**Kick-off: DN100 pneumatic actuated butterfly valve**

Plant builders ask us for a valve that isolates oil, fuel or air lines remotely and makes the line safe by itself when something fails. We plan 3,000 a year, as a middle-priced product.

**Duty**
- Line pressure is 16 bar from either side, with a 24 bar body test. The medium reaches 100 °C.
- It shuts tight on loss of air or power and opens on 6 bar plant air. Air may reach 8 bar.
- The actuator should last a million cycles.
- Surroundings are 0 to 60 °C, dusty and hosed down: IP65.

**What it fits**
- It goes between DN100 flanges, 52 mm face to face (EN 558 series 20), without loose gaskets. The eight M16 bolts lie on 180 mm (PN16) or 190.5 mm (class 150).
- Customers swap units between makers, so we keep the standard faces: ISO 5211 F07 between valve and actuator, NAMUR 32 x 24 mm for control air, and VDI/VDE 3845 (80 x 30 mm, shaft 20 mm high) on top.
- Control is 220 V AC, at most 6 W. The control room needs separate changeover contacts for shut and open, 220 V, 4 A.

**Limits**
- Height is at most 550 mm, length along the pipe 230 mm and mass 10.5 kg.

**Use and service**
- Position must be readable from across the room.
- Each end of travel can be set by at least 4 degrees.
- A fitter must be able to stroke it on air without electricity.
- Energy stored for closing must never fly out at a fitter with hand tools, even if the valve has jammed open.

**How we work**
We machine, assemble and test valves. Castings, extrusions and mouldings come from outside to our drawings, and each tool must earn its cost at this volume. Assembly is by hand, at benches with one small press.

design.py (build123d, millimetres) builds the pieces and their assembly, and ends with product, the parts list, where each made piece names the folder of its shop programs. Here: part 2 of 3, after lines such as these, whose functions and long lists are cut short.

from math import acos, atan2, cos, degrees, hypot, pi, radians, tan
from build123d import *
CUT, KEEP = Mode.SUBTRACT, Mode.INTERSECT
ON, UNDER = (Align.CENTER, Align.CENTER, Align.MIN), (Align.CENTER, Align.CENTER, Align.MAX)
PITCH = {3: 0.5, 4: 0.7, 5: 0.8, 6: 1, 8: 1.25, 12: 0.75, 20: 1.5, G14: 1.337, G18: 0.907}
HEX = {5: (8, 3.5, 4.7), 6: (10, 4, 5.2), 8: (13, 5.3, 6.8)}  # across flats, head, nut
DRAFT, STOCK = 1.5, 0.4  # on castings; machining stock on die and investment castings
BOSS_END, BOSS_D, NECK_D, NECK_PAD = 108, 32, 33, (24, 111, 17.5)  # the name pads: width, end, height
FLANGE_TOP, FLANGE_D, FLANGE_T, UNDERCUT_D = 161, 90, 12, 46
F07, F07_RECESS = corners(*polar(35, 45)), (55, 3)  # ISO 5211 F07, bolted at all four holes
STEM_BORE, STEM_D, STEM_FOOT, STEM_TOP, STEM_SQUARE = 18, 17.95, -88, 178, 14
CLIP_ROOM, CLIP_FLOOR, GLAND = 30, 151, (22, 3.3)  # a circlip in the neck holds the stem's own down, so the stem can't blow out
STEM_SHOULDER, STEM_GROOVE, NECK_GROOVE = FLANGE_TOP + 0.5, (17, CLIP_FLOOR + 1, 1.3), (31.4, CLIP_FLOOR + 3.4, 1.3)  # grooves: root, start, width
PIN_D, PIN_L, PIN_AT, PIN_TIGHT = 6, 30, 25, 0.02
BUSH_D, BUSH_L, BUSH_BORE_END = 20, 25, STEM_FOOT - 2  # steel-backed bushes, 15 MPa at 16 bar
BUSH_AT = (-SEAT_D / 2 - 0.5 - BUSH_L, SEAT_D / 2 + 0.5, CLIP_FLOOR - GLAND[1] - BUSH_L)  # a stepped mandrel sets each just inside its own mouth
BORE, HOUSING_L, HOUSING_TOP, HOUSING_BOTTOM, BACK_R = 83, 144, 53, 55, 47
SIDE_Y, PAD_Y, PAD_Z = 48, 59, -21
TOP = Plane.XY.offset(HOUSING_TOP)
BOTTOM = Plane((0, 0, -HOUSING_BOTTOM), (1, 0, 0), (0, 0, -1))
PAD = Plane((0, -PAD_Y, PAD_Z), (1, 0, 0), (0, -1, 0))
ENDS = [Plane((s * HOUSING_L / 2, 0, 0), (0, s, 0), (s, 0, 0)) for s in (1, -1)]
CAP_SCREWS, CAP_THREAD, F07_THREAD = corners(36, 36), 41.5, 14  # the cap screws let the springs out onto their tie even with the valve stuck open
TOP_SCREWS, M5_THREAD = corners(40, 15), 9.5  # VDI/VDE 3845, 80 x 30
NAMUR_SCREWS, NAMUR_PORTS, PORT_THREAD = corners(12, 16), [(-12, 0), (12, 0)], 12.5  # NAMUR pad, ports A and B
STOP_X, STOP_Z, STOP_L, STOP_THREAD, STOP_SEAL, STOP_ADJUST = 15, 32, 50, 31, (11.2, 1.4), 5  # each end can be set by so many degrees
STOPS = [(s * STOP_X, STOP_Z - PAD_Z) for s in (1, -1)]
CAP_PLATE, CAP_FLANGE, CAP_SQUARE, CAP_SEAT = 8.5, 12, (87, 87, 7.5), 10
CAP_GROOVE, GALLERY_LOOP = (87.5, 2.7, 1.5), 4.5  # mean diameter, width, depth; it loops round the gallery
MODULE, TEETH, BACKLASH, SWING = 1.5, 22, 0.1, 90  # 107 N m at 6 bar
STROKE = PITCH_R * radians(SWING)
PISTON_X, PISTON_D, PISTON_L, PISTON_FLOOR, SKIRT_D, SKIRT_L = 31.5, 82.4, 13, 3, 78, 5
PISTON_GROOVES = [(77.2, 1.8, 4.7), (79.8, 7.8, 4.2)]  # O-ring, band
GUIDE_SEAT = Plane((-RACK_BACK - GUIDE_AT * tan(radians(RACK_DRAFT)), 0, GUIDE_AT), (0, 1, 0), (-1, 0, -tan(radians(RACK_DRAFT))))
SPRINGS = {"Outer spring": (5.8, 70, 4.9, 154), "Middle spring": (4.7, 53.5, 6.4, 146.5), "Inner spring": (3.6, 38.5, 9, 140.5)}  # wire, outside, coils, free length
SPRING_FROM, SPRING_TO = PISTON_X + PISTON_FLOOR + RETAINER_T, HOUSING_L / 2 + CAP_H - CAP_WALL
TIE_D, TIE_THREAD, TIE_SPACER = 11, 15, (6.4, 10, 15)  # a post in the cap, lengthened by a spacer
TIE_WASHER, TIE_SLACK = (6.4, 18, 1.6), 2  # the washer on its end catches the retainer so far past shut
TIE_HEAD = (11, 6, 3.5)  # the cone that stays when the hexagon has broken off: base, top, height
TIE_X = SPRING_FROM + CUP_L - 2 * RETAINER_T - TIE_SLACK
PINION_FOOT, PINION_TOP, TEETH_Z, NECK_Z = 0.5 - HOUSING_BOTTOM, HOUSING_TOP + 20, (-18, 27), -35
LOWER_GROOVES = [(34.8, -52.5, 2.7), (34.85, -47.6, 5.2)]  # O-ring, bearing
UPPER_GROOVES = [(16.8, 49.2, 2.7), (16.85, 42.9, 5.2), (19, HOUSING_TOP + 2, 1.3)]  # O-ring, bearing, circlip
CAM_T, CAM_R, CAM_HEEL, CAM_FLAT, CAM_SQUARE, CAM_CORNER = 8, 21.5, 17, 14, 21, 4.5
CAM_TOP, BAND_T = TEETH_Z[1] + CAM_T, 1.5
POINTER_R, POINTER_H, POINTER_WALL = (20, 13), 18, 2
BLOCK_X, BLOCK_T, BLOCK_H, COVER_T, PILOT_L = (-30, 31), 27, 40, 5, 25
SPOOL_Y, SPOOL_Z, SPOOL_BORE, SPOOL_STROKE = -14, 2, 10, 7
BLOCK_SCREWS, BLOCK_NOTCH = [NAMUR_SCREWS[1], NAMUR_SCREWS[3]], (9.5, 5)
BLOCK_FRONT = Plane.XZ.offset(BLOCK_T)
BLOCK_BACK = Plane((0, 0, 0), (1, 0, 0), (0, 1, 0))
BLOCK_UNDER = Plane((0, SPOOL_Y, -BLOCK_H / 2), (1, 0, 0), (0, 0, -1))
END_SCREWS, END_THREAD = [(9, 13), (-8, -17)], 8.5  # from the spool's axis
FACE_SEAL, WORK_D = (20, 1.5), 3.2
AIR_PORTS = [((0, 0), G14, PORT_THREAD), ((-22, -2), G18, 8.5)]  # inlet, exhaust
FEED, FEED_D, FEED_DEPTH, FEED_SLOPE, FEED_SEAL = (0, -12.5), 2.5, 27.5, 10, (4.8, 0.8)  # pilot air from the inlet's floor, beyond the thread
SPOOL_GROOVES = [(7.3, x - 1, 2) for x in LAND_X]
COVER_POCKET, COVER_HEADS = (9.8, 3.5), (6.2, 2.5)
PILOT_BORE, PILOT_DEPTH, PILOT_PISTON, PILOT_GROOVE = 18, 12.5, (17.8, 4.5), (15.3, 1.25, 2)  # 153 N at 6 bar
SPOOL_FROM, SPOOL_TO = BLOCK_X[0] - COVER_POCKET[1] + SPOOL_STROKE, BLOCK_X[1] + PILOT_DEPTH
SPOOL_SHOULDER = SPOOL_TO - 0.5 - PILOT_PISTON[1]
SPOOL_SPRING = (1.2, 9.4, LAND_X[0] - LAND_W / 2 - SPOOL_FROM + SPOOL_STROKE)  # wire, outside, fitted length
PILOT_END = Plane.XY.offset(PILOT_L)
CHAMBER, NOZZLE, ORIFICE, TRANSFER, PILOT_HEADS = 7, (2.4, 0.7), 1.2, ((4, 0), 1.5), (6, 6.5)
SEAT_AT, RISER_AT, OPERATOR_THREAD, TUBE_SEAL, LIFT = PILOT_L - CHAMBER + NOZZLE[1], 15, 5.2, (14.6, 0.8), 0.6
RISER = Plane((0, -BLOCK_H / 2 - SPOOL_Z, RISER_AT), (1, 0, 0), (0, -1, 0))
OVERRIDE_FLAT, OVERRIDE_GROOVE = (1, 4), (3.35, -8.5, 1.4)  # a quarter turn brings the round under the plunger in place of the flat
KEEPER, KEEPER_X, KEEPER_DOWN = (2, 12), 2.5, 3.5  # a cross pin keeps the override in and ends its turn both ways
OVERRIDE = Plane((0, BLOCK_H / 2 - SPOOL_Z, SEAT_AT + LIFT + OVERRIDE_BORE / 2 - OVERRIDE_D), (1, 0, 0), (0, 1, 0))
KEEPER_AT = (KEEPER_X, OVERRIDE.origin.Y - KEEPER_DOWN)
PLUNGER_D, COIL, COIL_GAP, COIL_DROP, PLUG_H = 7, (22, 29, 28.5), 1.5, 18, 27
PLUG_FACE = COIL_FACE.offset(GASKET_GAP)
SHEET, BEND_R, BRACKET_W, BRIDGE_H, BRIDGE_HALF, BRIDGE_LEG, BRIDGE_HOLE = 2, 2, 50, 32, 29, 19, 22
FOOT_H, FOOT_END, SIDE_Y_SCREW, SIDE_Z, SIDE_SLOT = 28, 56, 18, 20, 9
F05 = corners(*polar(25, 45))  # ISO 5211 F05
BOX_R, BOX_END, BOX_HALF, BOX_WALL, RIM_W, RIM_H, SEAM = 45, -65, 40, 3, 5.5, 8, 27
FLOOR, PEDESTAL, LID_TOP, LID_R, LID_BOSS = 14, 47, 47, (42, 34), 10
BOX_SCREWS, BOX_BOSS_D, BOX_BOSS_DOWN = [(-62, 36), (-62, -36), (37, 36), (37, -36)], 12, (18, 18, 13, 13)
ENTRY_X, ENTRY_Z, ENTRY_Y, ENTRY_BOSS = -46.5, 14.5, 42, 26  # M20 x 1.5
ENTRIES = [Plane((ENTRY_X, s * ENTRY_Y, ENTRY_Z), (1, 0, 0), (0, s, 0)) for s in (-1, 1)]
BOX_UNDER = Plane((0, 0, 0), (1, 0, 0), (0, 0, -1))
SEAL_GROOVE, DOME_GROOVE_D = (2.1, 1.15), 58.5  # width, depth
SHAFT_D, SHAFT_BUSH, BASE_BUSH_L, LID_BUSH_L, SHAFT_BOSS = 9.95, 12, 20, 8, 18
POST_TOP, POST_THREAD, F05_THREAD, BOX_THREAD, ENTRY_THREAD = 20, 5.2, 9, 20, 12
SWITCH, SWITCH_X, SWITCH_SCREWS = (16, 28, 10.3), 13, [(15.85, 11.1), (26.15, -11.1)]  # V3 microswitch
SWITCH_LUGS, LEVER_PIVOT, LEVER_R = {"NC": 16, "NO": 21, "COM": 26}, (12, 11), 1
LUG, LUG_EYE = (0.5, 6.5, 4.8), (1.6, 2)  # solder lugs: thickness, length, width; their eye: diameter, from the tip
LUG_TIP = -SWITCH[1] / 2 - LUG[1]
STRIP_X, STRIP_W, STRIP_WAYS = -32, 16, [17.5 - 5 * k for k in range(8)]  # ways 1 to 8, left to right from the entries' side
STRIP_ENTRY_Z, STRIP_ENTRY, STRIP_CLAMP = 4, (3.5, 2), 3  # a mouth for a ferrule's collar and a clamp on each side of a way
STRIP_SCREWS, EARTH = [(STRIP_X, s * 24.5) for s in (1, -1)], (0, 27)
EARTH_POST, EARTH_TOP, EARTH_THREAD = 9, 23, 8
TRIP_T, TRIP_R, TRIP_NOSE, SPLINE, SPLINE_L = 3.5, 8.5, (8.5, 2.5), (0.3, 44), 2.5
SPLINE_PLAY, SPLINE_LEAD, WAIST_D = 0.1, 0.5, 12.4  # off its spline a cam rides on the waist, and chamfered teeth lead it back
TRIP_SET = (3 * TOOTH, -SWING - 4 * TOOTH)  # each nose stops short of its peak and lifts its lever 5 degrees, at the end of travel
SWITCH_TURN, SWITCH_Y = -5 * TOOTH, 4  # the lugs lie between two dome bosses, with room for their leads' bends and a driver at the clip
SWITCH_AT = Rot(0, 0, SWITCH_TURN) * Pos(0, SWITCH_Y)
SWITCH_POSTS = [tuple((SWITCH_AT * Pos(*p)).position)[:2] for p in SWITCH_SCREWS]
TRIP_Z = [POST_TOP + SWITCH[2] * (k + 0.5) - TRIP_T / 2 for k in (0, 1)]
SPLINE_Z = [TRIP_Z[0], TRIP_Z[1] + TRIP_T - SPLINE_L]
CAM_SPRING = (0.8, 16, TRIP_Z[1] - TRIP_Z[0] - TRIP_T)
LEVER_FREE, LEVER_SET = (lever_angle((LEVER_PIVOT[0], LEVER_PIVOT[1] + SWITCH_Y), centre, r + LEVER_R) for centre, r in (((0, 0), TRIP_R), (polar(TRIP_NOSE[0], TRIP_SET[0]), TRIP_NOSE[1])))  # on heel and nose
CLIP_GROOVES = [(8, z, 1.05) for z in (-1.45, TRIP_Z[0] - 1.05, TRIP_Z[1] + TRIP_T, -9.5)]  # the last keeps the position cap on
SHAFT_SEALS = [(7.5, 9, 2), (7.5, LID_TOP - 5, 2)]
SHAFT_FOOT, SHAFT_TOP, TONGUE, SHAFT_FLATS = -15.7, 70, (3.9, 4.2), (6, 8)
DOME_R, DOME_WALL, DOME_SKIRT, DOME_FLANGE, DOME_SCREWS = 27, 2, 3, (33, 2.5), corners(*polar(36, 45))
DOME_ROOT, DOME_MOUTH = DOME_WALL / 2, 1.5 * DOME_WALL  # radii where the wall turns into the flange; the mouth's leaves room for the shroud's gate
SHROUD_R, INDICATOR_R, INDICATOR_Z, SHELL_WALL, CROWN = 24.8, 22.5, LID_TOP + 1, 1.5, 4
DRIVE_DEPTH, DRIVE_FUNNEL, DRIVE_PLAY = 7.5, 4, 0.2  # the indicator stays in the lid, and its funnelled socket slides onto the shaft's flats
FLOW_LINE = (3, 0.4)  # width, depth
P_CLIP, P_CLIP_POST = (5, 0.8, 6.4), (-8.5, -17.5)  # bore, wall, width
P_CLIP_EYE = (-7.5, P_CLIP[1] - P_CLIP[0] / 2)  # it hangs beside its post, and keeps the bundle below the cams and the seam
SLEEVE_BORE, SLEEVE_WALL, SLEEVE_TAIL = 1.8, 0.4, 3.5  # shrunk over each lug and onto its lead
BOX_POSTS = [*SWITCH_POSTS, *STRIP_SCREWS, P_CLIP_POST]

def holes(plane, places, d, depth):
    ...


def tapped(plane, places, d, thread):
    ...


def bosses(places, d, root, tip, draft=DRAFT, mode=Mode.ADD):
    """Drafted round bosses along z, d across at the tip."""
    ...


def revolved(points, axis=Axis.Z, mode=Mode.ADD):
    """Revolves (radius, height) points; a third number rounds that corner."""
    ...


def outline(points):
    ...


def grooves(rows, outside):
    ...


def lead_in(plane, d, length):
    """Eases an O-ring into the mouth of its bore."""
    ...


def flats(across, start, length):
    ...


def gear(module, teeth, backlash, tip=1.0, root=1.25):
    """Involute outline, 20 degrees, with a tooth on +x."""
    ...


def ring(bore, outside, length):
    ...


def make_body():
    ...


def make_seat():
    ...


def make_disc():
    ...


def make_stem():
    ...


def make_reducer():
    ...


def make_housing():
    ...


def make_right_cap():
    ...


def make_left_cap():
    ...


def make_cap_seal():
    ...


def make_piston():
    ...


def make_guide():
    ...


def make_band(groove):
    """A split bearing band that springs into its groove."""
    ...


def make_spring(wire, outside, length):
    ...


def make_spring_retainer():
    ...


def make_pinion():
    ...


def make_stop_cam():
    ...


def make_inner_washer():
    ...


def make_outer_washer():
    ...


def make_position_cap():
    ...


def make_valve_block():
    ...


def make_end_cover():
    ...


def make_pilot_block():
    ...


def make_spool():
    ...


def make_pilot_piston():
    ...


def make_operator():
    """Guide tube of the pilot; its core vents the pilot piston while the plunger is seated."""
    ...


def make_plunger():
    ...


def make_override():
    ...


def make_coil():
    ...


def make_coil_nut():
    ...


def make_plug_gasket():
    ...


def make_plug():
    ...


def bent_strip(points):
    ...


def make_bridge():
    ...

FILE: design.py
def make_foot():
    x = BRIDGE_HALF
    with BuildPart() as part:
        bent_strip([(x, 0, BEND_R + SHEET), (FOOT_END, 0), (FOOT_END, SHEET), (x + SHEET, SHEET, BEND_R), (x + SHEET, FOOT_H), (x, FOOT_H)])
        holes(Plane.XY.offset(SHEET), TOP_SCREWS[::3], 5.5, SHEET)
        with BuildSketch(Plane.YZ.offset(x)):
            for y in (-SIDE_Y_SCREW, SIDE_Y_SCREW):
                SlotCenterPoint((y, SIDE_Z - SIDE_SLOT / 2), (y, SIDE_Z), 5.5)
        extrude(amount=SHEET, mode=CUT)
    return part.part


# ---- Switch box ----

def box_plan(inset, corner=18):
    """The round head and the square tail, so far inside the outer wall."""
    with BuildSketch() as sketch:
        with Locations((BOX_END / 2 + 10, 0)):
            RectangleRounded(20 - BOX_END - 2 * inset, 2 * (BOX_HALF - inset), corner - inset)
        Rectangle(2 * BOX_R, 2 * BOX_R, align=(Align.MIN, Align.CENTER), mode=CUT)
        Circle(BOX_R - inset)
        fillet(sketch.vertices().filter_by_position(Axis.X, -25, -10), 6 + inset)
    return sketch.face()


def on_seam(face, end, draft, mode=Mode.ADD):
    return extrude(Pos(0, 0, SEAM) * face, end - SEAM, taper=draft, mode=mode)


def corner_ears(height):
    for x, y in BOX_SCREWS[2:]:
        with BuildSketch() as ear:
            SlotCenterPoint((0.85 * x, 0.85 * y), (x, y), BOX_BOSS_D - 3)
        on_seam(ear.face(), SEAM + height, 2)


def base_room():
    r, low = BOX_R - RIM_W, SEAM - RIM_H
    with BuildPart() as part:
        on_seam(box_plan(RIM_W), BOX_WALL, 2)
        with BuildPart(mode=KEEP):
            revolved([(0, SEAM), (r + 1, SEAM), (r + 1, low + 2.5), (r - 5, FLOOR), (0, FLOOR)])
            with Locations((BOX_END / 2 - 12, 0, FLOOR)):
                Box(-BOX_END, 2 * BOX_R, SEAM, align=ON)
            with Locations((ENTRY_X, 0, ENTRY_Z)):
                Cylinder(ENTRY_BOSS / 2 - 2.5, 2 * BOX_R, rotation=(90, 0, 0))
    return part.part


def base_casting():
    low, under = SEAM - RIM_H, FLOOR - BOX_WALL
    with BuildPart() as part:
        on_seam(box_plan(0, 4), 1, DRAFT)
        with BuildPart(mode=KEEP):
            revolved([(0, SEAM), (BOX_R + 1, SEAM), (BOX_R + 1, low + 1), (BOX_R - 8, under, 4), (0, under)])
            with BuildSketch(Plane.XZ):
                add(outline([(BOX_END - 1, SEAM), (BOX_END - 1, 1.2, 15), (ENTRY_X + 14, 1.2, 9), (ENTRY_X + 15, under), (-10, under), (-10, SEAM)]))
            extrude(amount=BOX_R, both=True)
        with BuildSketch(Plane.XZ):  # the cable entries
            add(outline([(ENTRY_X + s * (ENTRY_BOSS / 2 + w), z, *edge) for s, w, z, *edge in ((-1, 0.7, SEAM), (-1, 0, 1.5, 13), (1, 0, 1.5, 13), (1, 0.7, SEAM))]))
        extrude(amount=ENTRY_Y, both=True)
        corner_ears(-RIM_H)
        for place, down in zip(BOX_SCREWS, BOX_BOSS_DOWN):
            bosses([place], BOX_BOSS_D - 1, SEAM, SEAM - down)
        with BuildSketch(Plane.XY.offset(under)):
            RectangleRounded(PEDESTAL, PEDESTAL, 6)
        extrude(amount=-under, taper=DRAFT)
        with BuildSketch():
            RectangleRounded(PEDESTAL - 2 * BOX_WALL, PEDESTAL - 2 * BOX_WALL, 3)
        extrude(amount=under, taper=3, mode=CUT)
        bosses(F05, 10.5, under, 0, 3)
        bosses([(0, 0)], SHAFT_BOSS, under, 0, 3)
        add(base_room(), mode=CUT)
        bosses([(0, 0)], SHAFT_BOSS, FLOOR, CLIP_GROOVES[1][1] - 0.05, 3)
        bosses(BOX_POSTS, 6.5, FLOOR, POST_TOP, 4)
        bosses([EARTH], EARTH_POST, FLOOR, EARTH_TOP, 3)
    return part.part


def make_box_base():
    with BuildPart() as part:
        add(base_casting())
        Hole(SHAFT_BUSH / 2)
        tapped(BOX_UNDER, F05, 6, F05_THREAD)
        tapped(Plane.XY.offset(SEAM), BOX_SCREWS, 5, BOX_THREAD)
        tapped(Plane.XY.offset(POST_TOP), BOX_POSTS, 3, POST_THREAD)
        tapped(Plane.XY.offset(EARTH_TOP), [EARTH], 4, EARTH_THREAD)
        for entry in ENTRIES:
            holes(entry, [(0, 0)], 20, ENTRY_THREAD + 3)
    return part.part


def lid_room():
    top = SEAM + RIM_H - BOX_WALL
    with BuildPart() as part:
        on_seam(box_plan(RIM_W), top, 3)
        revolved([(0, top), (LID_R[0] - BOX_WALL + 0.2, top), (LID_R[0] - BOX_WALL, top + 2.5), (LID_R[1] - 1, LID_TOP - BOX_WALL, 2), (0, LID_TOP - BOX_WALL)])
    return part.part


def shell(r, skirt):
    """A half ball on a short drafted skirt."""
    with BuildPart() as part:
        with BuildSketch(Plane.XZ):
            with BuildLine():
                rim = polar(r, 3)
                Polyline((0, skirt + r), (0, 0), (rim[0] + (skirt + rim[1]) * tan(radians(3)), 0), (rim[0], skirt + rim[1]))
                RadiusArc((rim[0], skirt + rim[1]), (0, skirt + r), -r)
            make_face()
        revolve(axis=Axis.Z)
    return part.part


def lid_casting():
    top = SEAM + RIM_H
    with BuildPart() as part:
        on_seam(box_plan(0, 4), top, DRAFT)
        fillet(part.faces().sort_by(Axis.Z)[-1].edges(), 2)
        revolved([(0, top), (LID_R[0], top), (LID_R[1], LID_TOP), (0, LID_TOP)])
        corner_ears(RIM_H - 1)
        bosses(BOX_SCREWS, BOX_BOSS_D - 0.5, SEAM, SEAM + LID_BOSS)
        bosses(DOME_SCREWS, 9.5, top, LID_TOP)
        add(lid_room(), mode=CUT)
        bosses(DOME_SCREWS, 8.5, LID_TOP - BOX_WALL, top - 1, 3)
        bosses([(0, 0)], SHAFT_BOSS, LID_TOP - BOX_WALL, LID_TOP - LID_BUSH_L, 4)
        bosses(BOX_SCREWS, 5.5, SEAM, SEAM + LID_BOSS, 3, CUT)
        width, depth = SEAL_GROOVE
        with BuildSketch(Plane.XY.offset(SEAM)):
            add(box_plan((RIM_W - width) / 2))
            add(box_plan((RIM_W + width) / 2), mode=CUT)
        extrude(amount=depth, mode=CUT)
        grooves([(DOME_GROOVE_D - width, LID_TOP - depth, depth)], (DOME_GROOVE_D + width) / 2)
        with BuildSketch(Plane.XY.offset(LID_TOP)):  # two keys stand in the shroud's windows
            Circle(SHROUD_R)
            Circle(SHROUD_R - SHELL_WALL, mode=CUT)
            with PolarLocations(0, 2):
                add(outline([(CROWN + 1.3, 0), (CROWN + 41.3, -40), (CROWN + 41.3, 40)]), mode=KEEP)
        extrude(amount=1.5)
    return part.part


def make_box_lid():
    with BuildPart() as part:
        add(lid_casting())
        Hole(SHAFT_BUSH / 2)
        tapped(Plane.XY.offset(LID_TOP), DOME_SCREWS, 5, M5_THREAD - 0.8)
    return part.part


def make_lid_seal():
    return cord(box_plan(RIM_W / 2).outer_wire(), 1.5)


def make_dome():
    with BuildPart() as part:
        with BuildSketch() as flange:
            Circle(DOME_FLANGE[0])
            for x, y in DOME_SCREWS[:2]:
                SlotCenterPoint((0, 0), (x, y), 11)
            fillet([v for v in flange.vertices() if abs(hypot(v.X, v.Y) - DOME_FLANGE[0]) < 0.01 and min(abs(v.X), abs(v.Y)) > 1], 4)
        extrude(amount=DOME_FLANGE[1])
        add(shell(DOME_R, DOME_SKIRT))
        add(shell(DOME_R - DOME_WALL, DOME_SKIRT), mode=CUT)
        for side, radius in enumerate((DOME_MOUTH, DOME_ROOT)):
            fillet(part.faces().filter_by(Plane.XY).sort_by(Axis.Z)[side].inner_wires()[0].edges(), radius)
        with Locations(*DOME_SCREWS):
            Hole(2.75)
    return part.part


def make_shroud():
    """Two opposite quadrants are windows; a crown stays between them."""
    with BuildPart() as part:
        add(shell(SHROUD_R, DOME_SKIRT))
        add(shell(SHROUD_R - SHELL_WALL, DOME_SKIRT), mode=CUT)
        with BuildSketch(), PolarLocations(0, 2):
            add(outline([(CROWN + 1, 0, 2), (CROWN + 41, -40), (CROWN + 41, 40)]))
        extrude(amount=SHROUD_R + DOME_SKIRT + 1, taper=-2, mode=CUT)
    return part.part


def make_indicator():
    """Shut, the windows show plain red; open, the printed quadrants and the flow line, which lies along the disc."""
    skirt, top, r = DOME_SKIRT - 1, SHAFT_TOP - INDICATOR_Z, (SHAFT_D + DRIVE_PLAY) / 2
    mouth, flat = top - DRIVE_DEPTH, (SHAFT_FLATS[0] + DRIVE_PLAY) / 2
    side = [(flat, top), (flat + 0.04, mouth + DRIVE_FUNNEL), (r + 0.7, mouth)]
    with BuildPart() as part:
        add(shell(INDICATOR_R, skirt))
        with BuildSketch(Plane.XZ):
            Trapezoid(FLOW_LINE[0] + 1, INDICATOR_R + DOME_SKIRT, 91, align=(Align.CENTER, Align.MIN))
        extrude(amount=DOME_R, both=True, mode=CUT)
        add(shell(INDICATOR_R - FLOW_LINE[1], skirt))
        with BuildPart(mode=CUT):
            add(shell(INDICATOR_R - SHELL_WALL, skirt))
            bosses([(0, 0)], 2 * (r + SHELL_WALL), DOME_R, mouth, 1, CUT)
        with BuildPart(mode=CUT):
            revolved([(0, top), (r, top), (r + 0.06, mouth + 1.5), (r + 0.8, mouth), (0, mouth)])
            with BuildSketch(Plane.YZ):
                add(outline(side + [(-y, z) for y, z in reversed(side)]))
            extrude(amount=SHAFT_D, both=True, mode=KEEP)
    return part.part


def make_box_shaft():
    r, low, high = SHAFT_D / 2, SPLINE_Z[0] + SPLINE_L, SPLINE_Z[1]
    with BuildPart() as part:
        with BuildSketch(Plane.XY.offset(SPLINE_Z[0])):
            add(gear(*SPLINE, SPLINE_PLAY))
        extrude(amount=SPLINE_Z[1] + SPLINE_L - SPLINE_Z[0])
        revolved([(WAIST_D / 2, low), (WAIST_D / 2, high), (WAIST_D / 2 + 1, high + SPLINE_LEAD), (WAIST_D / 2 + 1, low - SPLINE_LEAD)], mode=CUT)
        revolved([(0, SHAFT_FOOT), (r - 0.5, SHAFT_FOOT), (r, SHAFT_FOOT + 0.5), (r, SHAFT_TOP - 0.5), (r - 0.5, SHAFT_TOP), (0, SHAFT_TOP)])
        grooves(CLIP_GROOVES + SHAFT_SEALS, SHAFT_D)
        flats(TONGUE[0], SHAFT_FOOT, TONGUE[1])
        flats(SHAFT_FLATS[0], SHAFT_TOP - SHAFT_FLATS[1], SHAFT_FLATS[1])
    return part.part


def make_switch_cam():
    """Pushed off its spline against the spring, it is turned to set the switch."""
    reach, nose = TRIP_NOSE
    a = degrees(acos((TRIP_R - nose) / reach))
    with BuildPart() as part:
        with BuildSketch():
            Circle(TRIP_R)
            with Locations((reach, 0)):
                Circle(nose)
            (x, y), (u, v) = polar(TRIP_R, a), polar(nose, a)
            add(outline([(x, y), (x, -y), (reach + u, -v), (reach + u, v)]))
            add(gear(*SPLINE, -0.05, 1.2, 1.1), mode=CUT)
        extrude(amount=TRIP_T)
        for face in (Plane.YX, Plane.XY.offset(TRIP_T)):
            lead_in(face, WAIST_D, SPLINE_LEAD)
    return part.part


def make_switch():
    with BuildPart() as part:
        with BuildSketch(), Locations((SWITCH_X + SWITCH[0] / 2, 0)):
            RectangleRounded(*SWITCH[:2], 2.5)
        extrude(amount=SWITCH[2])
        with Locations((LEVER_PIVOT[0] + 0.5, LEVER_PIVOT[1])):  # cheeks for the lever
            Box(4, 3.5, SWITCH[2], align=ON)
            with Locations((-1, 0, SWITCH[2] / 2)):
                Box(3.2, 4, 4.2, mode=CUT)
        with Locations(LEVER_PIVOT):
            Cylinder(0.5, SWITCH[2], align=ON)
        with Locations(*[(x, LUG_TIP, SWITCH[2] / 2) for x in SWITCH_LUGS.values()]):
            Box(*LUG, align=(Align.CENTER, Align.MIN, Align.CENTER))
            with Locations((0, LUG_EYE[1])):
                Cylinder(LUG_EYE[0] / 2, LUG[0], rotation=(0, 90, 0), mode=CUT)
        with Locations(*SWITCH_SCREWS):
            Hole(1.55)
    return part.part


def make_switch_lever():
    with BuildPart() as part:
        with BuildSketch():
            Circle(LEVER_R)
            with Locations((-LEVER_R, 0)):
                Rectangle(0.4, 20, align=(Align.MIN, Align.MAX))
            Circle(0.52, mode=CUT)
        extrude(amount=2, both=True)
    return part.part


def make_lug_sleeve():
    """Heat-shrink tube as shrunk, about the lug's tip."""
    r = SLEEVE_BORE / 2 + SLEEVE_WALL
    with BuildPart() as part:
        with BuildSketch(Plane.XZ) as over_lug:
            Ellipse(r, LUG[2] / 2 + SLEEVE_WALL)
        with BuildSketch(Plane.XZ.offset(SLEEVE_TAIL)):
            Circle(r)
        loft()
        extrude(over_lug.sketch, -LUG[1])
        Box(*LUG, align=(Align.CENTER, Align.MIN, Align.CENTER), mode=CUT)
        holes(Plane.XZ.offset(SLEEVE_TAIL), [(0, 0)], SLEEVE_BORE, SLEEVE_TAIL + sum(LUG_EYE))
    return part.part


def make_terminal_strip():
    with BuildPart() as part:
        Box(STRIP_W, 55, 3, align=ON)
        Box(STRIP_W, 41, 10, align=ON)
        holes(Plane.XY.offset(3), [(0, y) for _, y in STRIP_SCREWS], 3.2, 3)
        for s in (-1, 1):
            holes(Plane.XY.offset(10), [(s * STRIP_CLAMP, y) for y in STRIP_WAYS], 3.5, 3)
            holes(Plane((s * STRIP_W / 2, 0, STRIP_ENTRY_Z), (0, 1, 0), (s, 0, 0)), [(y, 0) for y in STRIP_WAYS], *STRIP_ENTRY)
    return part.part


def make_lead_clip():
    """A P-clip as its screw holds it shut."""
    bore, wall, width = P_CLIP
    with BuildPart() as part:
        with BuildSketch(Plane.XZ):
            Rectangle(-P_CLIP_EYE[0], 2 * wall, align=(Align.MAX, Align.MIN))
            with Locations(P_CLIP_EYE):
                Circle(bore / 2 + wall)
                Circle(bore / 2, mode=CUT)
        extrude(amount=width / 2, both=True)
        Cylinder(width / 2, 2 * wall, align=ON)
        Hole(1.6)
    return part.part


def make_entry_plug():
    with BuildPart() as part:
        revolved([(0, -8), (10, -8), (10, 0), (12.5, 0), (12.5, 2.2, 0.8), (8, 2.2), (7.5, -5), (0, -5)])
        with Locations((0, 0, -5)):
            Box(15, 2, 3, align=ON)
            Box(2, 15, 3, align=ON)
    return part.part


# ---- Standard parts ----

def screw(d, length, head, high, drive):
    """The drive is a hexagon socket, or a cross recess in a pan head."""
    with BuildPart() as part:
        revolved([(0, -length), (d / 2 - 0.4, -length), (d / 2, 0.4 - length), (d / 2, 0), (head / 2, 0), (head / 2, high, 0.1 * d if drive else high / 2), (0, high)])
        with BuildSketch(Plane.XY.offset(high)):
            if drive:
                RegularPolygon(drive / 2, 6, major_radius=False)
            else:
                Rectangle(d, d / 5)
                Rectangle(d / 5, d)
        extrude(amount=-0.55 * high, mode=CUT)
    return part.part


def set_screw(d, length):
    with BuildPart() as part:
        revolved([(0, -length), (d / 2 - 0.35, -length), (d / 2, 0.35 - length), (d / 2, 0), (0, 0)])
        with BuildSketch():
            RegularPolygon(d / 4, 6, major_radius=False)
        extrude(amount=-0.4 * d, mode=CUT)
    return part.part


def hexagon(across, high):
    with BuildPart() as part:
        with BuildSketch():
            RegularPolygon(across / 2, 6, major_radius=False)
        extrude(amount=high)
        r = across / 2
        revolved([(0, 0), (r, 0), (1.2 * r, 0.12 * r), (1.2 * r, high - 0.12 * r), (r, high), (0, high)], mode=KEEP)
    return part.part


def bolt(d, length):
    with BuildPart() as part:
        add(hexagon(*HEX[d][:2]))
        revolved([(0, -length), (d / 2 - 0.6, -length), (d / 2, 0.6 - length), (d / 2, 0), (0, 0)])
    return part.part


def shear_bolt(d, length, head, top, high):
    """As it stays once its hexagon has broken off: a spanner finds no grip on the cone."""
    with BuildPart() as part:
        revolved([(0, -length), (d / 2 - 0.6, -length), (d / 2, 0.6 - length), (d / 2, 0), (head / 2, 0), (top / 2, high), (0, high)])
    return part.part


def nut(d, nylon=0):
    with BuildPart() as part:
        add(hexagon(HEX[d][0], HEX[d][2]))
        if nylon:
            with Locations((0, 0, HEX[d][2])):
                Cone(0.75 * d, 0.64 * d, nylon, align=ON)
        Hole(d / 2)
    return part.part


def clip(bore, outside, thick, mouth):
    with BuildPart() as part:
        add(ring(bore, outside, thick))
        Box(outside, mouth, 3 * thick, align=(Align.MIN, Align.CENTER, Align.CENTER), mode=CUT)
    return part.part


def o_ring(bore, cord):
    return Torus((bore + cord) / 2, cord / 2)


def cord(path, d):
    """An O-ring as it lies in a shaped groove."""
    with BuildPart() as part:
        with BuildSketch(Plane(path @ 0, z_dir=path % 0)):
            Circle(d / 2)
        sweep(path=path)
    return part.part


def dowel(d, length):
    with BuildPart() as part:
        Cylinder(d / 2, length, align=ON)
        chamfer(part.edges().filter_by(GeomType.CIRCLE), d / 10)
    return part.part


def in_groove(groove):
    return Pos(0, 0, groove[1] + groove[2] / 2)


def on(plane, places):
    return [plane.location * Pos(*p) for p in places]


ALONG_X, FLIP, HALF_TURN = Plane.YZ.location, Rot(180, 0, 0), Rot(0, 0, 180)
ACTUATOR_Z = BOSS_END + FLANGE_TOP + HOUSING_BOTTOM
BOX_Z = ACTUATOR_Z + HOUSING_TOP + BRIDGE_H
VALVE, ACTUATOR, BOX = Pos(0, 0, BOSS_END), Pos(0, 0, ACTUATOR_Z), Pos(0, 0, BOX_Z)
BRACKET = ACTUATOR * TOP.location
SOLENOID = ACTUATOR * Pos(PAD.origin)
SPOOL = SOLENOID * Pos(0, SPOOL_Y, SPOOL_Z) * ALONG_X
PILOT = SPOOL * Pos(0, 0, BLOCK_X[1])
COIL_AT = PILOT * Pos(0, 0, PILOT_L + COIL_GAP)
PLUG_SCREW = COIL_AT * PLUG_FACE.offset(PLUG_H - 3.5).location * Pos(0, COIL[2] / 2)
SIDES = [ACTUATOR * turn * ALONG_X for turn in (Pos(), HALF_TURN)]  # right, left
PISTONS = [side * Pos(0, 0, PISTON_X) for side in SIDES]
STOP_PLACES = [ACTUATOR * p for p in on(PAD.offset(SIDE_Y - PAD_Y), STOPS)]
SIDE_PLACES = [BRACKET * turn * p for turn in (Pos(), HALF_TURN) for p in on(Plane.YZ.offset(BRIDGE_HALF + SHEET), [(s * SIDE_Y_SCREW, SIDE_Z) for s in (-1, 1)])]
SWITCHES = [BOX * SWITCH_AT * Pos(0, 0, POST_TOP + k * SWITCH[2]) for k in (0, 1)]
LUGS = {end: {lug: p * Pos(x, LUG_TIP, SWITCH[2] / 2) for lug, x in SWITCH_LUGS.items()} for end, p in zip(("shut", "open"), SWITCHES)}
STRIP, LEAD_CLIP = BOX * Pos(STRIP_X, 0, POST_TOP), BOX * Pos(*P_CLIP_POST, POST_TOP)

if __name__ == "__main__":
    bush, piston, guide, retainer, foot, switch, lever, trip = ring(STEM_BORE, BUSH_D, BUSH_L), make_piston(), make_guide(), make_spring_retainer(), make_foot(), make_switch(), make_switch_lever(), make_switch_cam()
    outer, middle, inner = (make_spring(wire, outside, SPRING_TO - SPRING_FROM) for wire, outside, *_ in SPRINGS.values())
    assembly = Compound(children=[
        VALVE * ALONG_X * make_body(),  # Body-1
        VALVE * ALONG_X * make_seat(),  # Seat-1
        VALVE * ALONG_X * make_disc(),  # Disc-1
        VALVE * make_stem(),  # Stem-1
        VALVE * Pos(-PIN_L / 2, 0, PIN_AT) * ALONG_X * dowel(PIN_D, PIN_L),  # Disc pin-1
        *[VALVE * Pos(0, 0, z) * bush for z in BUSH_AT],  # Stem bush
        VALVE * Pos(0, 0, CLIP_FLOOR - GLAND[1] / 2) * o_ring(17.5, 2.5),  # Stem seal-1
        *[VALVE * Pos(0, 0, CLIP_FLOOR + z) * ring(STEM_BORE + 0.1, CLIP_ROOM - 0.2, 1) for z in (0, 2.2)],  # Stem washer
        VALVE * Pos(0, 0, STEM_GROOVE[1]) * clip(STEM_GROOVE[0], 22, 1.2, 2),  # Stem circlip-1
        VALVE * Pos(0, 0, NECK_GROOVE[1]) * clip(25.4, NECK_GROOVE[0], 1.2, 6),  # Neck circlip-1
        VALVE * Pos(0, 0, STEM_SHOULDER) * make_reducer(),  # Square reducer-1
        *[ACTUATOR * p * ring(8.4, 16, 0.5) for p in on(BOTTOM.offset(FLANGE_T), F07)],  # Flange washer
        *[ACTUATOR * p * bolt(8, 25) for p in on(BOTTOM.offset(FLANGE_T + 0.5), F07)],  # Flange bolt
        ACTUATOR * make_housing(),  # Housing-1
        ACTUATOR * ENDS[0].location * make_right_cap(),  # Right cap-1
        ACTUATOR * ENDS[1].location * make_left_cap(),  # Left cap-1
        *[SIDES[0] * Pos(0, 0, s * (HOUSING_L + CAP_GROOVE[2]) / 2) * make_cap_seal() for s in (1, -1)],  # Cap seal
        *[ACTUATOR * p * screw(6, 50, 10, 6, 5) for end in ENDS for p in on(end.offset(CAP_SEAT), CAP_SCREWS)],  # Cap screw
        *[p * piston for p in PISTONS],  # Piston
        *[p * in_groove(PISTON_GROOVES[0]) * o_ring(77, 3.5) for p in PISTONS],  # Piston seal
        *[p * Pos(0, 0, PISTON_GROOVES[1][1] + 0.1) * make_band(PISTON_GROOVES[1]) for p in PISTONS],  # Piston band
        *[p * GUIDE_SEAT.location * guide for p in PISTONS],  # Rack guide
        *[side * Pos(0, 0, SPRING_FROM) * outer for side in SIDES],  # Outer spring
        *[side * Pos(0, 0, SPRING_FROM) * middle for side in SIDES],  # Middle spring
        *[side * Pos(0, 0, SPRING_FROM) * inner for side in SIDES],  # Inner spring
        *[p * Pos(0, 0, PISTON_FLOOR) * retainer for p in PISTONS],  # Spring retainer
        *[side * Pos(0, 0, TIE_X) * ring(*TIE_SPACER) for side in SIDES],  # Tie spacer
        *[side * Pos(0, 0, TIE_X) * FLIP * ring(*TIE_WASHER) for side in SIDES],  # Tie washer
        *[side * Pos(0, 0, TIE_X - TIE_WASHER[2]) * FLIP * shear_bolt(6, 30, *TIE_HEAD) for side in SIDES],  # Tie bolt
        ACTUATOR * make_pinion(),  # Pinion-1
        ACTUATOR * in_groove(LOWER_GROOVES[0]) * o_ring(34.5, 2),  # Lower seal-1
        ACTUATOR * in_groove(UPPER_GROOVES[0]) * o_ring(16.5, 2),  # Upper seal-1
        ACTUATOR * Pos(0, 0, LOWER_GROOVES[1][1] + 0.1) * make_band(LOWER_GROOVES[1]),  # Lower bearing-1
        ACTUATOR * Pos(0, 0, UPPER_GROOVES[1][1] + 0.1) * make_band(UPPER_GROOVES[1]),  # Upper bearing-1
        ACTUATOR * Pos(0, 0, TEETH_Z[1]) * make_stop_cam(),  # Stop cam-1
        ACTUATOR * Pos(0, 0, CAM_TOP) * make_inner_washer(),  # Inner washer-1
        BRACKET * make_outer_washer(),  # Outer washer-1
        BRACKET * Pos(0, 0, 1) * ring(20, 28, 1),  # Thrust washer-1
        ACTUATOR * Pos(0, 0, UPPER_GROOVES[2][1]) * clip(UPPER_GROOVES[2][0], 24.2, 1.2, 2),  # Pinion circlip-1
        ACTUATOR * Pos(0, 0, PINION_TOP - POINTER_H + POINTER_WALL) * make_position_cap(),  # Position cap-1
        *[p * Pos(0, 0, CAM_FLAT + STOP_L - SIDE_Y) * bolt(8, STOP_L) for p in STOP_PLACES],  # Stop screw
        *[p * Pos(0, 0, 1.6) * nut(8) for p in STOP_PLACES],  # Stop nut
        *[p * ring(8.4, 16, 1.6) for p in STOP_PLACES],  # Stop washer
        *[p * Pos(0, 0, -STOP_SEAL[1] / 2) * o_ring(7.5, 1.8) for p in STOP_PLACES],  # Stop seal
        SOLENOID * make_valve_block(),  # Valve block-1
        *[SOLENOID * p * o_ring(16, 2) for p in on(BLOCK_BACK.offset(-FACE_SEAL[1] / 2), NAMUR_PORTS)],  # Port seal
        *[SOLENOID * p * screw(5, 30, 8.5, 5, 4) for p in on(BLOCK_FRONT.offset(-BLOCK_NOTCH[1]), BLOCK_SCREWS)],  # Block screw
        SPOOL * make_spool(),  # Spool-1
        *[SPOOL * in_groove(g) * o_ring(7.15, 1.5) for g in SPOOL_GROOVES],  # Spool seal
        SPOOL * Pos(0, 0, SPOOL_FROM - SPOOL_STROKE) * make_spring(*SPOOL_SPRING),  # Spool spring-1
        SPOOL * Pos(0, 0, SPOOL_SHOULDER) * make_pilot_piston(),  # Pilot piston-1
        SPOOL * Pos(0, 0, SPOOL_SHOULDER) * in_groove(PILOT_GROOVE) * o_ring(15.15, 1.5),  # Pilot seal-1
        SPOOL * Pos(0, 0, BLOCK_X[0]) * make_end_cover(),  # End cover-1
        *[SPOOL * Pos(*p, BLOCK_X[0] - COVER_T + COVER_HEADS[1]) * FLIP * screw(3, 10, 5.6, 2.4, 0) for p in END_SCREWS],  # Cover screw
        PILOT * make_pilot_block(),  # Pilot block-1
        PILOT * Pos(*FEED, -FEED_SEAL[1] / 2) * o_ring(2.8, 1),  # Feed seal-1

        *[PILOT * p * screw(3, 25, 5.5, 3, 2.5) for p in on(PILOT_END.offset(-PILOT_HEADS[1]), END_SCREWS)],  # Pilot screw
        PILOT * RISER.location * set_screw(3, 3),  # Feed plug-1
        PILOT * OVERRIDE.location * make_override(),  # Manual override-1
        PILOT * OVERRIDE.location * in_groove(OVERRIDE_GROOVE) * o_ring(3.2, 1),  # Override seal-1
        PILOT * Pos(*KEEPER_AT, PILOT_L - KEEPER[1]) * dowel(*KEEPER),  # Override pin-1
        PILOT * Pos(0, 0, PILOT_L - TUBE_SEAL[1] / 2) * o_ring(12.5, 1),  # Tube seal-1
        PILOT * PILOT_END.location * make_operator(),  # Pilot tube-1
        PILOT * Pos(0, 0, SEAT_AT) * make_plunger(),  # Plunger-1
        COIL_AT * make_coil(),  # Coil-1
        COIL_AT * Pos(0, 0, COIL[2]) * make_coil_nut(),  # Coil nut-1
        COIL_AT * make_plug_gasket(),  # Plug gasket-1
        COIL_AT * make_plug(),  # Coil plug-1
        PLUG_SCREW * ring(3.2, 7, 0.5),  # Plug washer-1
        PLUG_SCREW * Pos(0, 0, 0.5) * screw(3, 30, 5.6, 2.4, 0),  # Plug screw-1
        BRACKET * make_bridge(),  # Bridge-1
        *[BRACKET * turn * foot for turn in (Pos(), HALF_TURN)],  # Foot
        *[BRACKET * Pos(*p, SHEET) * ring(5.3, 10, 0.5) for p in TOP_SCREWS],  # Foot washer
        *[BRACKET * Pos(*p, SHEET + 0.5) * bolt(5, 10) for p in TOP_SCREWS],  # Foot bolt
        *[p * ring(5.3, 10, 1) for p in SIDE_PLACES],  # Side washer
        *[p * Pos(0, 0, 1) * bolt(5, 12) for p in SIDE_PLACES],  # Side bolt
        *[p * Pos(0, 0, -2 * SHEET) * FLIP * nut(5, 1.5) for p in SIDE_PLACES],  # Side nut
        *[BOX * p * ring(6.4, 12, 0.5) for p in on(BOX_UNDER.offset(SHEET), F05)],  # Box washer
        *[BOX * p * bolt(6, 10) for p in on(BOX_UNDER.offset(SHEET + 0.5), F05)],  # Box bolt
        BOX * make_box_base(),  # Box base-1
        BOX * make_box_lid(),  # Box lid-1
        BOX * Pos(0, 0, SEAM + SEAL_GROOVE[1] / 2) * make_lid_seal(),  # Lid seal-1
        *[BOX * Pos(*p, SEAM + LID_BOSS) * screw(5, 20, 9.5, 3.7, 0) for p in BOX_SCREWS],  # Lid screw
        *[BOX * entry.offset(-0.3).location * ring(20, 25, 1.5) for entry in ENTRIES],  # Entry seal
        *[BOX * entry.offset(1.2).location * make_entry_plug() for entry in ENTRIES],  # Entry plug
        BOX * Pos(0, 0, 1) * ring(10, SHAFT_BUSH, BASE_BUSH_L),  # Base bush-1
        BOX * Pos(0, 0, LID_TOP - LID_BUSH_L) * ring(10, SHAFT_BUSH, LID_BUSH_L),  # Lid bush-1
        BOX * make_box_shaft(),  # Box shaft-1
        *[BOX * in_groove(g) * o_ring(7.5, 1.5) for g in SHAFT_SEALS],  # Shaft seal
        *[BOX * Pos(0, 0, z + 0.025) * clip(d, 16, 1, 6.5) for d, z, _ in CLIP_GROOVES],  # Shaft clip
        *[BOX * Pos(0, 0, z) * Rot(0, 0, SWITCH_TURN + turn) * trip for z, turn in zip(TRIP_Z, TRIP_SET)],  # Switch cam
        BOX * Pos(0, 0, TRIP_Z[0] + TRIP_T) * make_spring(*CAM_SPRING),  # Cam spring-1
        *[p * switch for p in SWITCHES],  # Switch
        *[p * Pos(*LEVER_PIVOT, SWITCH[2] / 2) * Rot(0, 0, a) * lever for p, a in zip(SWITCHES, (LEVER_SET, LEVER_FREE))],  # Switch lever
        *[p * make_lug_sleeve() for lugs in LUGS.values() for p in lugs.values()],  # Lug sleeve
        *[BOX * Pos(*p, POST_TOP + 2 * SWITCH[2]) * screw(3, 25, 5.6, 2.4, 0) for p in SWITCH_POSTS],  # Switch screw
        STRIP * make_terminal_strip(),  # Terminal strip-1
        *[BOX * Pos(*p, POST_TOP + 3) * screw(3, 6, 5.6, 2.4, 0) for p in STRIP_SCREWS],  # Strip screw
        LEAD_CLIP * make_lead_clip(),  # Lead clip-1
        LEAD_CLIP * Pos(0, 0, 2 * P_CLIP[1]) * screw(3, 6, 5.6, 2.4, 0),  # Clip screw-1
        BOX * Pos(*EARTH, EARTH_TOP) * ring(4.3, 9, 0.8),  # Earth washer-1
        BOX * Pos(*EARTH, EARTH_TOP + 0.8) * ring(4.3, 9, 0.5),  # Earth lock washer-1
        BOX * Pos(*EARTH, EARTH_TOP + 1.3) * screw(4, 8, 8, 3.1, 0),  # Earth screw-1
        BOX * Pos(0, 0, INDICATOR_Z) * make_indicator(),  # Indicator-1
        BOX * Pos(0, 0, LID_TOP) * make_shroud(),  # Shroud-1
        BOX * Pos(0, 0, LID_TOP) * make_dome(),  # Dome-1
        BOX * Pos(0, 0, LID_TOP - SEAL_GROOVE[1] / 2) * o_ring(57, 1.5),  # Dome seal-1
        *[BOX * Pos(*p, LID_TOP + DOME_FLANGE[1]) * bolt(5, 10) for p in DOME_SCREWS],  # Dome bolt
    ])

    def made(material, finish):
        return {"material": material, "finish": finish}

    def bought(name, finish=None, material=None, **more):
        return {"bought": name, **({"finish": finish} if finish else {}), **({"material": material} if material else {}), **more}

    def all_of(name, last, first=1):
        return [f"{name}-{k}" for k in range(first, last + 1)]

    def put(copies, way, travel, **more):
        return {"put": [copies] if isinstance(copies, str) else copies, "from": way, "travel": travel, **more}

    def opened(*copies):
        return {"put": list(copies), "in_place": "opened"}

    def at(place, *point):
        return list((place * Pos(*point)).position)

    def thread(male, d, pitch, start, end):
        return {"male": male, "d": d, "pitch": pitch, "from": start, "to": end}

    def end_stop(end, k):
        """With its lock nut slackened, a stop screw sets one end of the valve's travel."""
        turn, slackened = round(360 * STOP_X * tan(radians(STOP_ADJUST)) / PITCH[8]), 450
        both = {"type": "screw", "at": at(STOP_PLACES[k - 1], 0, 0, 0), "axis": FRONT, "pitch": PITCH[8], "holds_by": [f"Stop nut-{k}", f"Stop washer-{k}"]}
        return [{"name": f"{end} stop", "on": "frame", "moves": f"{end} stop", "range": [-turn, turn], "after": {"valve": SWING / 2, f"{end} nut": slackened}, **both},
                {"name": f"{end} nut", "on": f"{end} stop", "moves": f"{end} nut", "range": [0, slackened], **both}]

    def hold(point, along):
        return {"at": at(LEAD_CLIP * Pos(P_CLIP_EYE[0], 0, P_CLIP_EYE[1]), *point), "along": along}

    def terminal(way):
        """An insulated ferrule, 0.5 x 6, with its collar in the mouth."""
        return {"on": "Terminal strip-1", "by": "ferrule", "at": at(STRIP, STRIP_W / 2 - STRIP_ENTRY[1], STRIP_WAYS[way - 1], STRIP_ENTRY_Z), "out": RIGHT}

    UP, DOWN, RIGHT, LEFT, FRONT, BACK = [0, 0, 1], [0, 0, -1], [1, 0, 0], [-1, 0, 0], [0, -1, 0], [0, 1, 0]
    OFF_LUGS = [*polar(1, SWITCH_TURN - 90), 0]
    A380, POM, STAINLESS = "aluminium A380", "acetal (POM)", "stainless steel"
    PILOT_UNIT, SWITCH_UNIT = "3/2 pilot operator for 22 mm coil, M12 x 0.75, with plunger and return spring", "V3 changeover microswitch 250 V 5 A with sprung lever and solder lugs"
    seal = lambda size, rubber="NBR": bought(f"ORING {size}", "black rubber", f"rubber {rubber}")
    pieces = {
        "Body": made("ductile iron", "#2430b0 paint"),
        "Seat": made("rubber FKM", "black rubber"),
        "Disc": made("stainless steel 304", STAINLESS),
        "Stem": made("stainless steel 420", STAINLESS),
        "Disc pin": bought("hardened dowel pin ISO 8734 6 x 30, martensitic stainless", STAINLESS, "stainless steel 420"),
        "Stem bush": bought("wrapped plain bush ISO 3547 18 x 20 x 25, PTFE lining on a stainless back", STAINLESS, "stainless steel 316"),
        "Stem seal": seal("17.5x2.5", "FKM"),
        "Stem washer": bought("shim ring 18 x 30 x 1", STAINLESS, "stainless steel 304"),
        "Stem circlip": bought("circlip DIN 471 18 x 1.2", STAINLESS, "stainless spring steel 301"),
        "Neck circlip": bought("circlip DIN 472 30 x 1.2", STAINLESS, "stainless spring steel 301"),
        "Square reducer": bought("square reducing sleeve ISO 5211 17 / 14", "steel", "sintered steel"),
        "Flange washer": bought("DIN137 M8", STAINLESS),
        "Flange bolt": bought("ISO4017 M8x25", STAINLESS),
        "Housing": made("aluminium 6063-T6", "aluminium") | {"threads": [thread(False, 8, 1.25, [x, -SIDE_Y, STOP_Z], [x, -32, STOP_Z]) for x, _ in STOPS]},
        "Right cap": made(A380, "#dc3c18 paint"),
        "Left cap": made(A380, "#dc3c18 paint"),
        "Cap seal": bought("O-ring 88 x 2, laid in the cap's groove", "black rubber", "rubber NBR"),
        "Cap screw": bought("socket cap screw DIN 912 M6 x 50, threaded to the head", STAINLESS, "stainless steel 304", threads=[thread(True, 6, 1, [0, 0, 0], [0, 0, -50])]),
        "Piston": made(A380, "aluminium"),
        "Piston seal": seal("77x3.5"),
        "Piston band": made(POM, "white plastic") | {"flexible": True},
        "Rack guide": made(POM, "white plastic"),
        **{name: made("spring steel", "blackened steel") for name in SPRINGS},
        "Spring retainer": made(A380, "aluminium"),
        "Tie spacer": bought("round spacer for M6, 6.4 x 10 x 15", "zinc steel", "free-cutting steel 11SMnPb30"),
        "Tie washer": bought("large washer ISO 7093 M6, 300 HV", "zinc steel", "steel C45"),
        "Tie bolt": bought("shear-off bolt M6 x 30 to our drawing, hexagon breaks off at 6 N m and leaves a cone 11 x 3.5", "zinc steel", "steel C45", threads=[thread(True, 6, 1, [0, 0, 0], [0, 0, -30])]),  # set in threadlocker
        "Pinion": made("steel C45", "nickel"),
        "Lower seal": seal("34.5x2"),
        "Upper seal": seal("16.5x2"),
        "Lower bearing": made(POM, "white plastic") | {"flexible": True},
        "Upper bearing": made(POM, "white plastic") | {"flexible": True},
        "Stop cam": made("steel C45", "nickel"),
        "Inner washer": made(POM, "white plastic"),
        "Outer washer": made(POM, "white plastic"),
        "Thrust washer": bought("shim ring DIN 988 20 x 28 x 1", STAINLESS, "stainless steel 304"),  # its thickness sets the pinion's end play
        "Pinion circlip": bought("circlip DIN 471 20 x 1.2", STAINLESS, "stainless spring steel 301"),
        "Position cap": made("PP", "black plastic"),
        "Stop screw": bought("ISO4017 M8x50", STAINLESS),
        "Stop nut": bought("ISO4032 M8", STAINLESS),
        "Stop washer": bought("ISO7089 M8", STAINLESS),
        "Stop seal": seal("7.5x1.8"),
        "Valve block": made("aluminium 6061-T6", "#26262a paint"),
        "Port seal": seal("16x2"),
        "Block screw": bought("ISO4762 M5x30", STAINLESS),
        "Spool": made("aluminium 6061-T6", "aluminium"),
        "Spool seal": seal("7x1.5"),  # greased; this and the pilot seal are drawn stretched, as fitted
        "Spool spring": made("spring steel", "blackened steel"),
        "Pilot piston": made(POM, "white plastic"),
        "Pilot seal": seal("15x1.5"),
        "End cover": made(A380, "black paint"),
        "Cover screw": bought("ISO7045 M3x10", STAINLESS),
        "Pilot block": made("aluminium 6061-T6", "#26262a paint"),
        "Feed seal": seal("2.8x1"),
        "Pilot screw": bought("ISO4762 M3x25", STAINLESS),
        "Feed plug": bought("ISO4026 M3x3", STAINLESS),  # set in thread sealant
        "Manual override": made(POM, "#2a3590 plastic"),
        "Override seal": seal("3.2x1"),
        "Override pin": bought("ISO2338 2x12", STAINLESS),
        "Tube seal": seal("12.5x1"),
        "Pilot tube": bought(PILOT_UNIT, STAINLESS, "stainless steel 304", threads=[thread(True, 12, 0.75, [0, 0, 0], [0, 0, -4]), thread(True, 8, 0.75, [0, 0, 29], [0, 0, 38])]),
        "Plunger": bought(PILOT_UNIT, STAINLESS, "stainless steel 430"),
        "Coil": bought("encapsulated solenoid coil 22 mm, 220 V AC 5 W, industrial form B blades", "#38383c plastic", "PA6-GF30 V0", grams=55, threads=[thread(False, 3, 0.5, [0, -COIL_DROP, COIL[2] / 2], [0, 8 - COIL_DROP, COIL[2] / 2])]),
        "Coil nut": bought("knurled coil nut M8 x 0.75", "black plastic", "PA6-GF30", threads=[thread(False, 8, 0.75, [0, 0, 0], [0, 0, 7])]),
        "Coil plug": bought("valve plug, industrial form B, with terminals and Pg9 gland, 250 V", "#e6e6de plastic", "PA6", grams=18),
        "Plug gasket": bought("flat gasket for valve plug, industrial form B, 1.5 thick", "#e6e6de plastic", "rubber NBR"),
        "Plug washer": bought("NYLON M3"),
        "Plug screw": bought("ISO7045 M3x30"),
        "Bridge": made("steel DC01", "black paint"),
        "Foot": made("steel DC01", "black paint"),
        "Foot washer": bought("DIN137 M5", STAINLESS),
        "Foot bolt": bought("ISO4017 M5x10", STAINLESS),
        "Side washer": bought("ISO7089 M5", STAINLESS),
        "Side bolt": bought("ISO4017 M5x12", STAINLESS),
        "Side nut": bought("ISO7040 M5", STAINLESS),
        "Box washer": bought("DIN137 M6", STAINLESS),
        "Box bolt": bought("ISO4017 M6x10", STAINLESS),
        "Box base": made(A380, "black paint"),
        "Box lid": made(A380, "black paint"),
        "Lid seal": bought("O-ring 100 x 1.5, laid in the lid's groove", "black rubber", "rubber NBR"),
        "Lid screw": bought("ISO7045 M5x20", STAINLESS),
        "Entry seal": bought("flat sealing washer 20 x 25 x 1.5", "#d0202c plastic", "silicone"),
        "Entry plug": bought("blanking plug M20 x 1.5", "#d0202c plastic", "PA6", threads=[thread(True, 20, 1.5, [0, 0, 0], [0, 0, -8])]),
        "Base bush": bought("sintered bronze bush 10 x 12 x 20", "bronze", "sintered bronze"),
        "Lid bush": bought("sintered bronze bush 10 x 12 x 8", "bronze", "sintered bronze"),
        "Box shaft": made("stainless steel 303", STAINLESS),
        "Shaft seal": seal("7.5x1.5"),
        "Shaft clip": bought("DIN6799 8", STAINLESS),
        "Switch cam": made(POM, "white plastic"),
        "Cam spring": made("stainless steel 304", STAINLESS),
        "Switch": bought(SWITCH_UNIT, "black plastic", "PBT-GF30 V0", grams=6),
        "Switch lever": bought(SWITCH_UNIT, STAINLESS, "stainless steel 304"),
        "Lug sleeve": bought("heat-shrink sleeve 4.8 / 1.6 x 10, flame-retardant, 600 V", "black plastic", "polyolefin", flexible=True),
        "Switch screw": bought("ISO7045 M3x25"),
        "Terminal strip": bought("feed-through terminal strip, 8 ways at 5 mm, two clamps a way for 0.5 to 1.5 mm2, 250 V 10 A", "green plastic", "PA6 V0", grams=20),
        "Strip screw": bought("ISO7045 M3x6"),
        "Lead clip": bought("P-clip for a 5 mm bundle, 6.4 wide, hole 3.2", "white plastic", "PA6 V0"),
        "Clip screw": bought("ISO7045 M3x6"),
        "Earth washer": bought("ISO7089 M4"),
        "Earth lock washer": bought("DIN137 M4"),
        "Earth screw": bought("ISO7045 M4x8"),
        "Indicator": made("ABS", "#c01828 plastic"),
        "Shroud": made("ABS", "black plastic"),
        "Dome": made("PC", "clear"),
        "Dome seal": seal("57x1.5"),
        "Dome bolt": bought("ISO4017 M5x10", STAINLESS),
    }
    on_piston = lambda k: [f"{name}-{k}" for name in ("Piston", "Piston seal", "Piston band", "Rack guide", "Spring retainer")]
    cylinder = at(ACTUATOR, -25, -30, -22)  # between the pistons
    inlet, exhaust = (at(SOLENOID * BLOCK_UNDER.location, *place, -2) for place, *_ in AIR_PORTS)
    product = {
        "name": "Pneumatic wafer butterfly valve DN100 PN16",
        "yearly": 3000,
        "pieces": {name: p if "bought" in p else {"folder": name.lower().replace(" ", "_"), **p} for name, p in pieces.items()},
        "bodies": {
            "frame": ["Body-1"],
            "shaft": ["Disc-1", "Stem-1", "Disc pin-1", "Stem circlip-1", "Square reducer-1", "Pinion-1", "Lower seal-1", "Upper seal-1", "Lower bearing-1", "Upper bearing-1", "Stop cam-1", "Inner washer-1",
                      "Thrust washer-1", "Pinion circlip-1", "Position cap-1", "Box shaft-1", *all_of("Shaft seal", 2), *all_of("Shaft clip", 4), *all_of("Switch cam", 2), "Cam spring-1", "Indicator-1"],
            "right piston": on_piston(1),
            "left piston": on_piston(2),
            "spool": ["Spool-1", *all_of("Spool seal", 2), "Pilot piston-1", "Pilot seal-1"],
            "plunger": ["Plunger-1"],
            "override": ["Manual override-1", "Override seal-1"],
            "shut stop": ["Stop screw-1"],
            "open stop": ["Stop screw-2"],
            "shut nut": ["Stop nut-1"],
            "open nut": ["Stop nut-2"],
            "shut lever": ["Switch lever-1"],
            "open lever": ["Switch lever-2"],
        },
        "joins": [["Seat-1", "Body-1", "press"], ["Disc pin-1", "Disc-1", "press"], *[[b, "Body-1", "press"] for b in all_of("Stem bush", 3)], *[[f"Rack guide-{k}", f"Piston-{k}", "press"] for k in (1, 2)],
                  ["Position cap-1", "Pinion-1", "press"], ["Pilot piston-1", "Spool-1", "press"], ["Base bush-1", "Box base-1", "press"], ["Lid bush-1", "Box lid-1", "press"], ["Override pin-1", "Pilot block-1", "press"]],
        "joints": [
            {"name": "valve", "type": "hinge", "on": "frame", "moves": "shaft", "at": at(ACTUATOR, 0, 0, 0), "axis": UP, "range": [0, SWING]},
            {"name": "right piston", "type": "slide", "on": "frame", "moves": "right piston", "at": at(PISTONS[0], 0, 0, 0), "axis": RIGHT, "range": [0, STROKE]},
            {"name": "left piston", "type": "slide", "on": "frame", "moves": "left piston", "at": at(PISTONS[1], 0, 0, 0), "axis": LEFT, "range": [0, STROKE]},
            {"name": "spool", "type": "slide", "on": "frame", "moves": "spool", "at": at(SPOOL, 0, 0, 0), "axis": LEFT, "range": [0, SPOOL_STROKE]},
            {"name": "plunger", "type": "slide", "on": "frame", "moves": "plunger", "at": at(PILOT, 0, 0, PILOT_L), "axis": RIGHT, "range": [0, LIFT]},
            {"name": "override", "type": "hinge", "on": "frame", "moves": "override", "at": at(PILOT * OVERRIDE.location, 0, 0, 0), "axis": DOWN, "range": [0, 90],
             "after": {"plunger": LIFT}, "holds_by": ["Override seal-1", "Pilot block-1"]},
            *end_stop("shut", 1),
            *end_stop("open", 2),
            {"name": "shut switch", "type": "hinge", "on": "frame", "moves": "shut lever", "at": at(SWITCHES[0], *LEVER_PIVOT, SWITCH[2] / 2), "axis": UP, "range": [LEVER_FREE - LEVER_SET - 1, 1 - LEVER_SET]},
            {"name": "open switch", "type": "hinge", "on": "frame", "moves": "open lever", "at": at(SWITCHES[1], *LEVER_PIVOT, SWITCH[2] / 2), "axis": UP, "range": [-1, 1 - LEVER_FREE]},
        ],
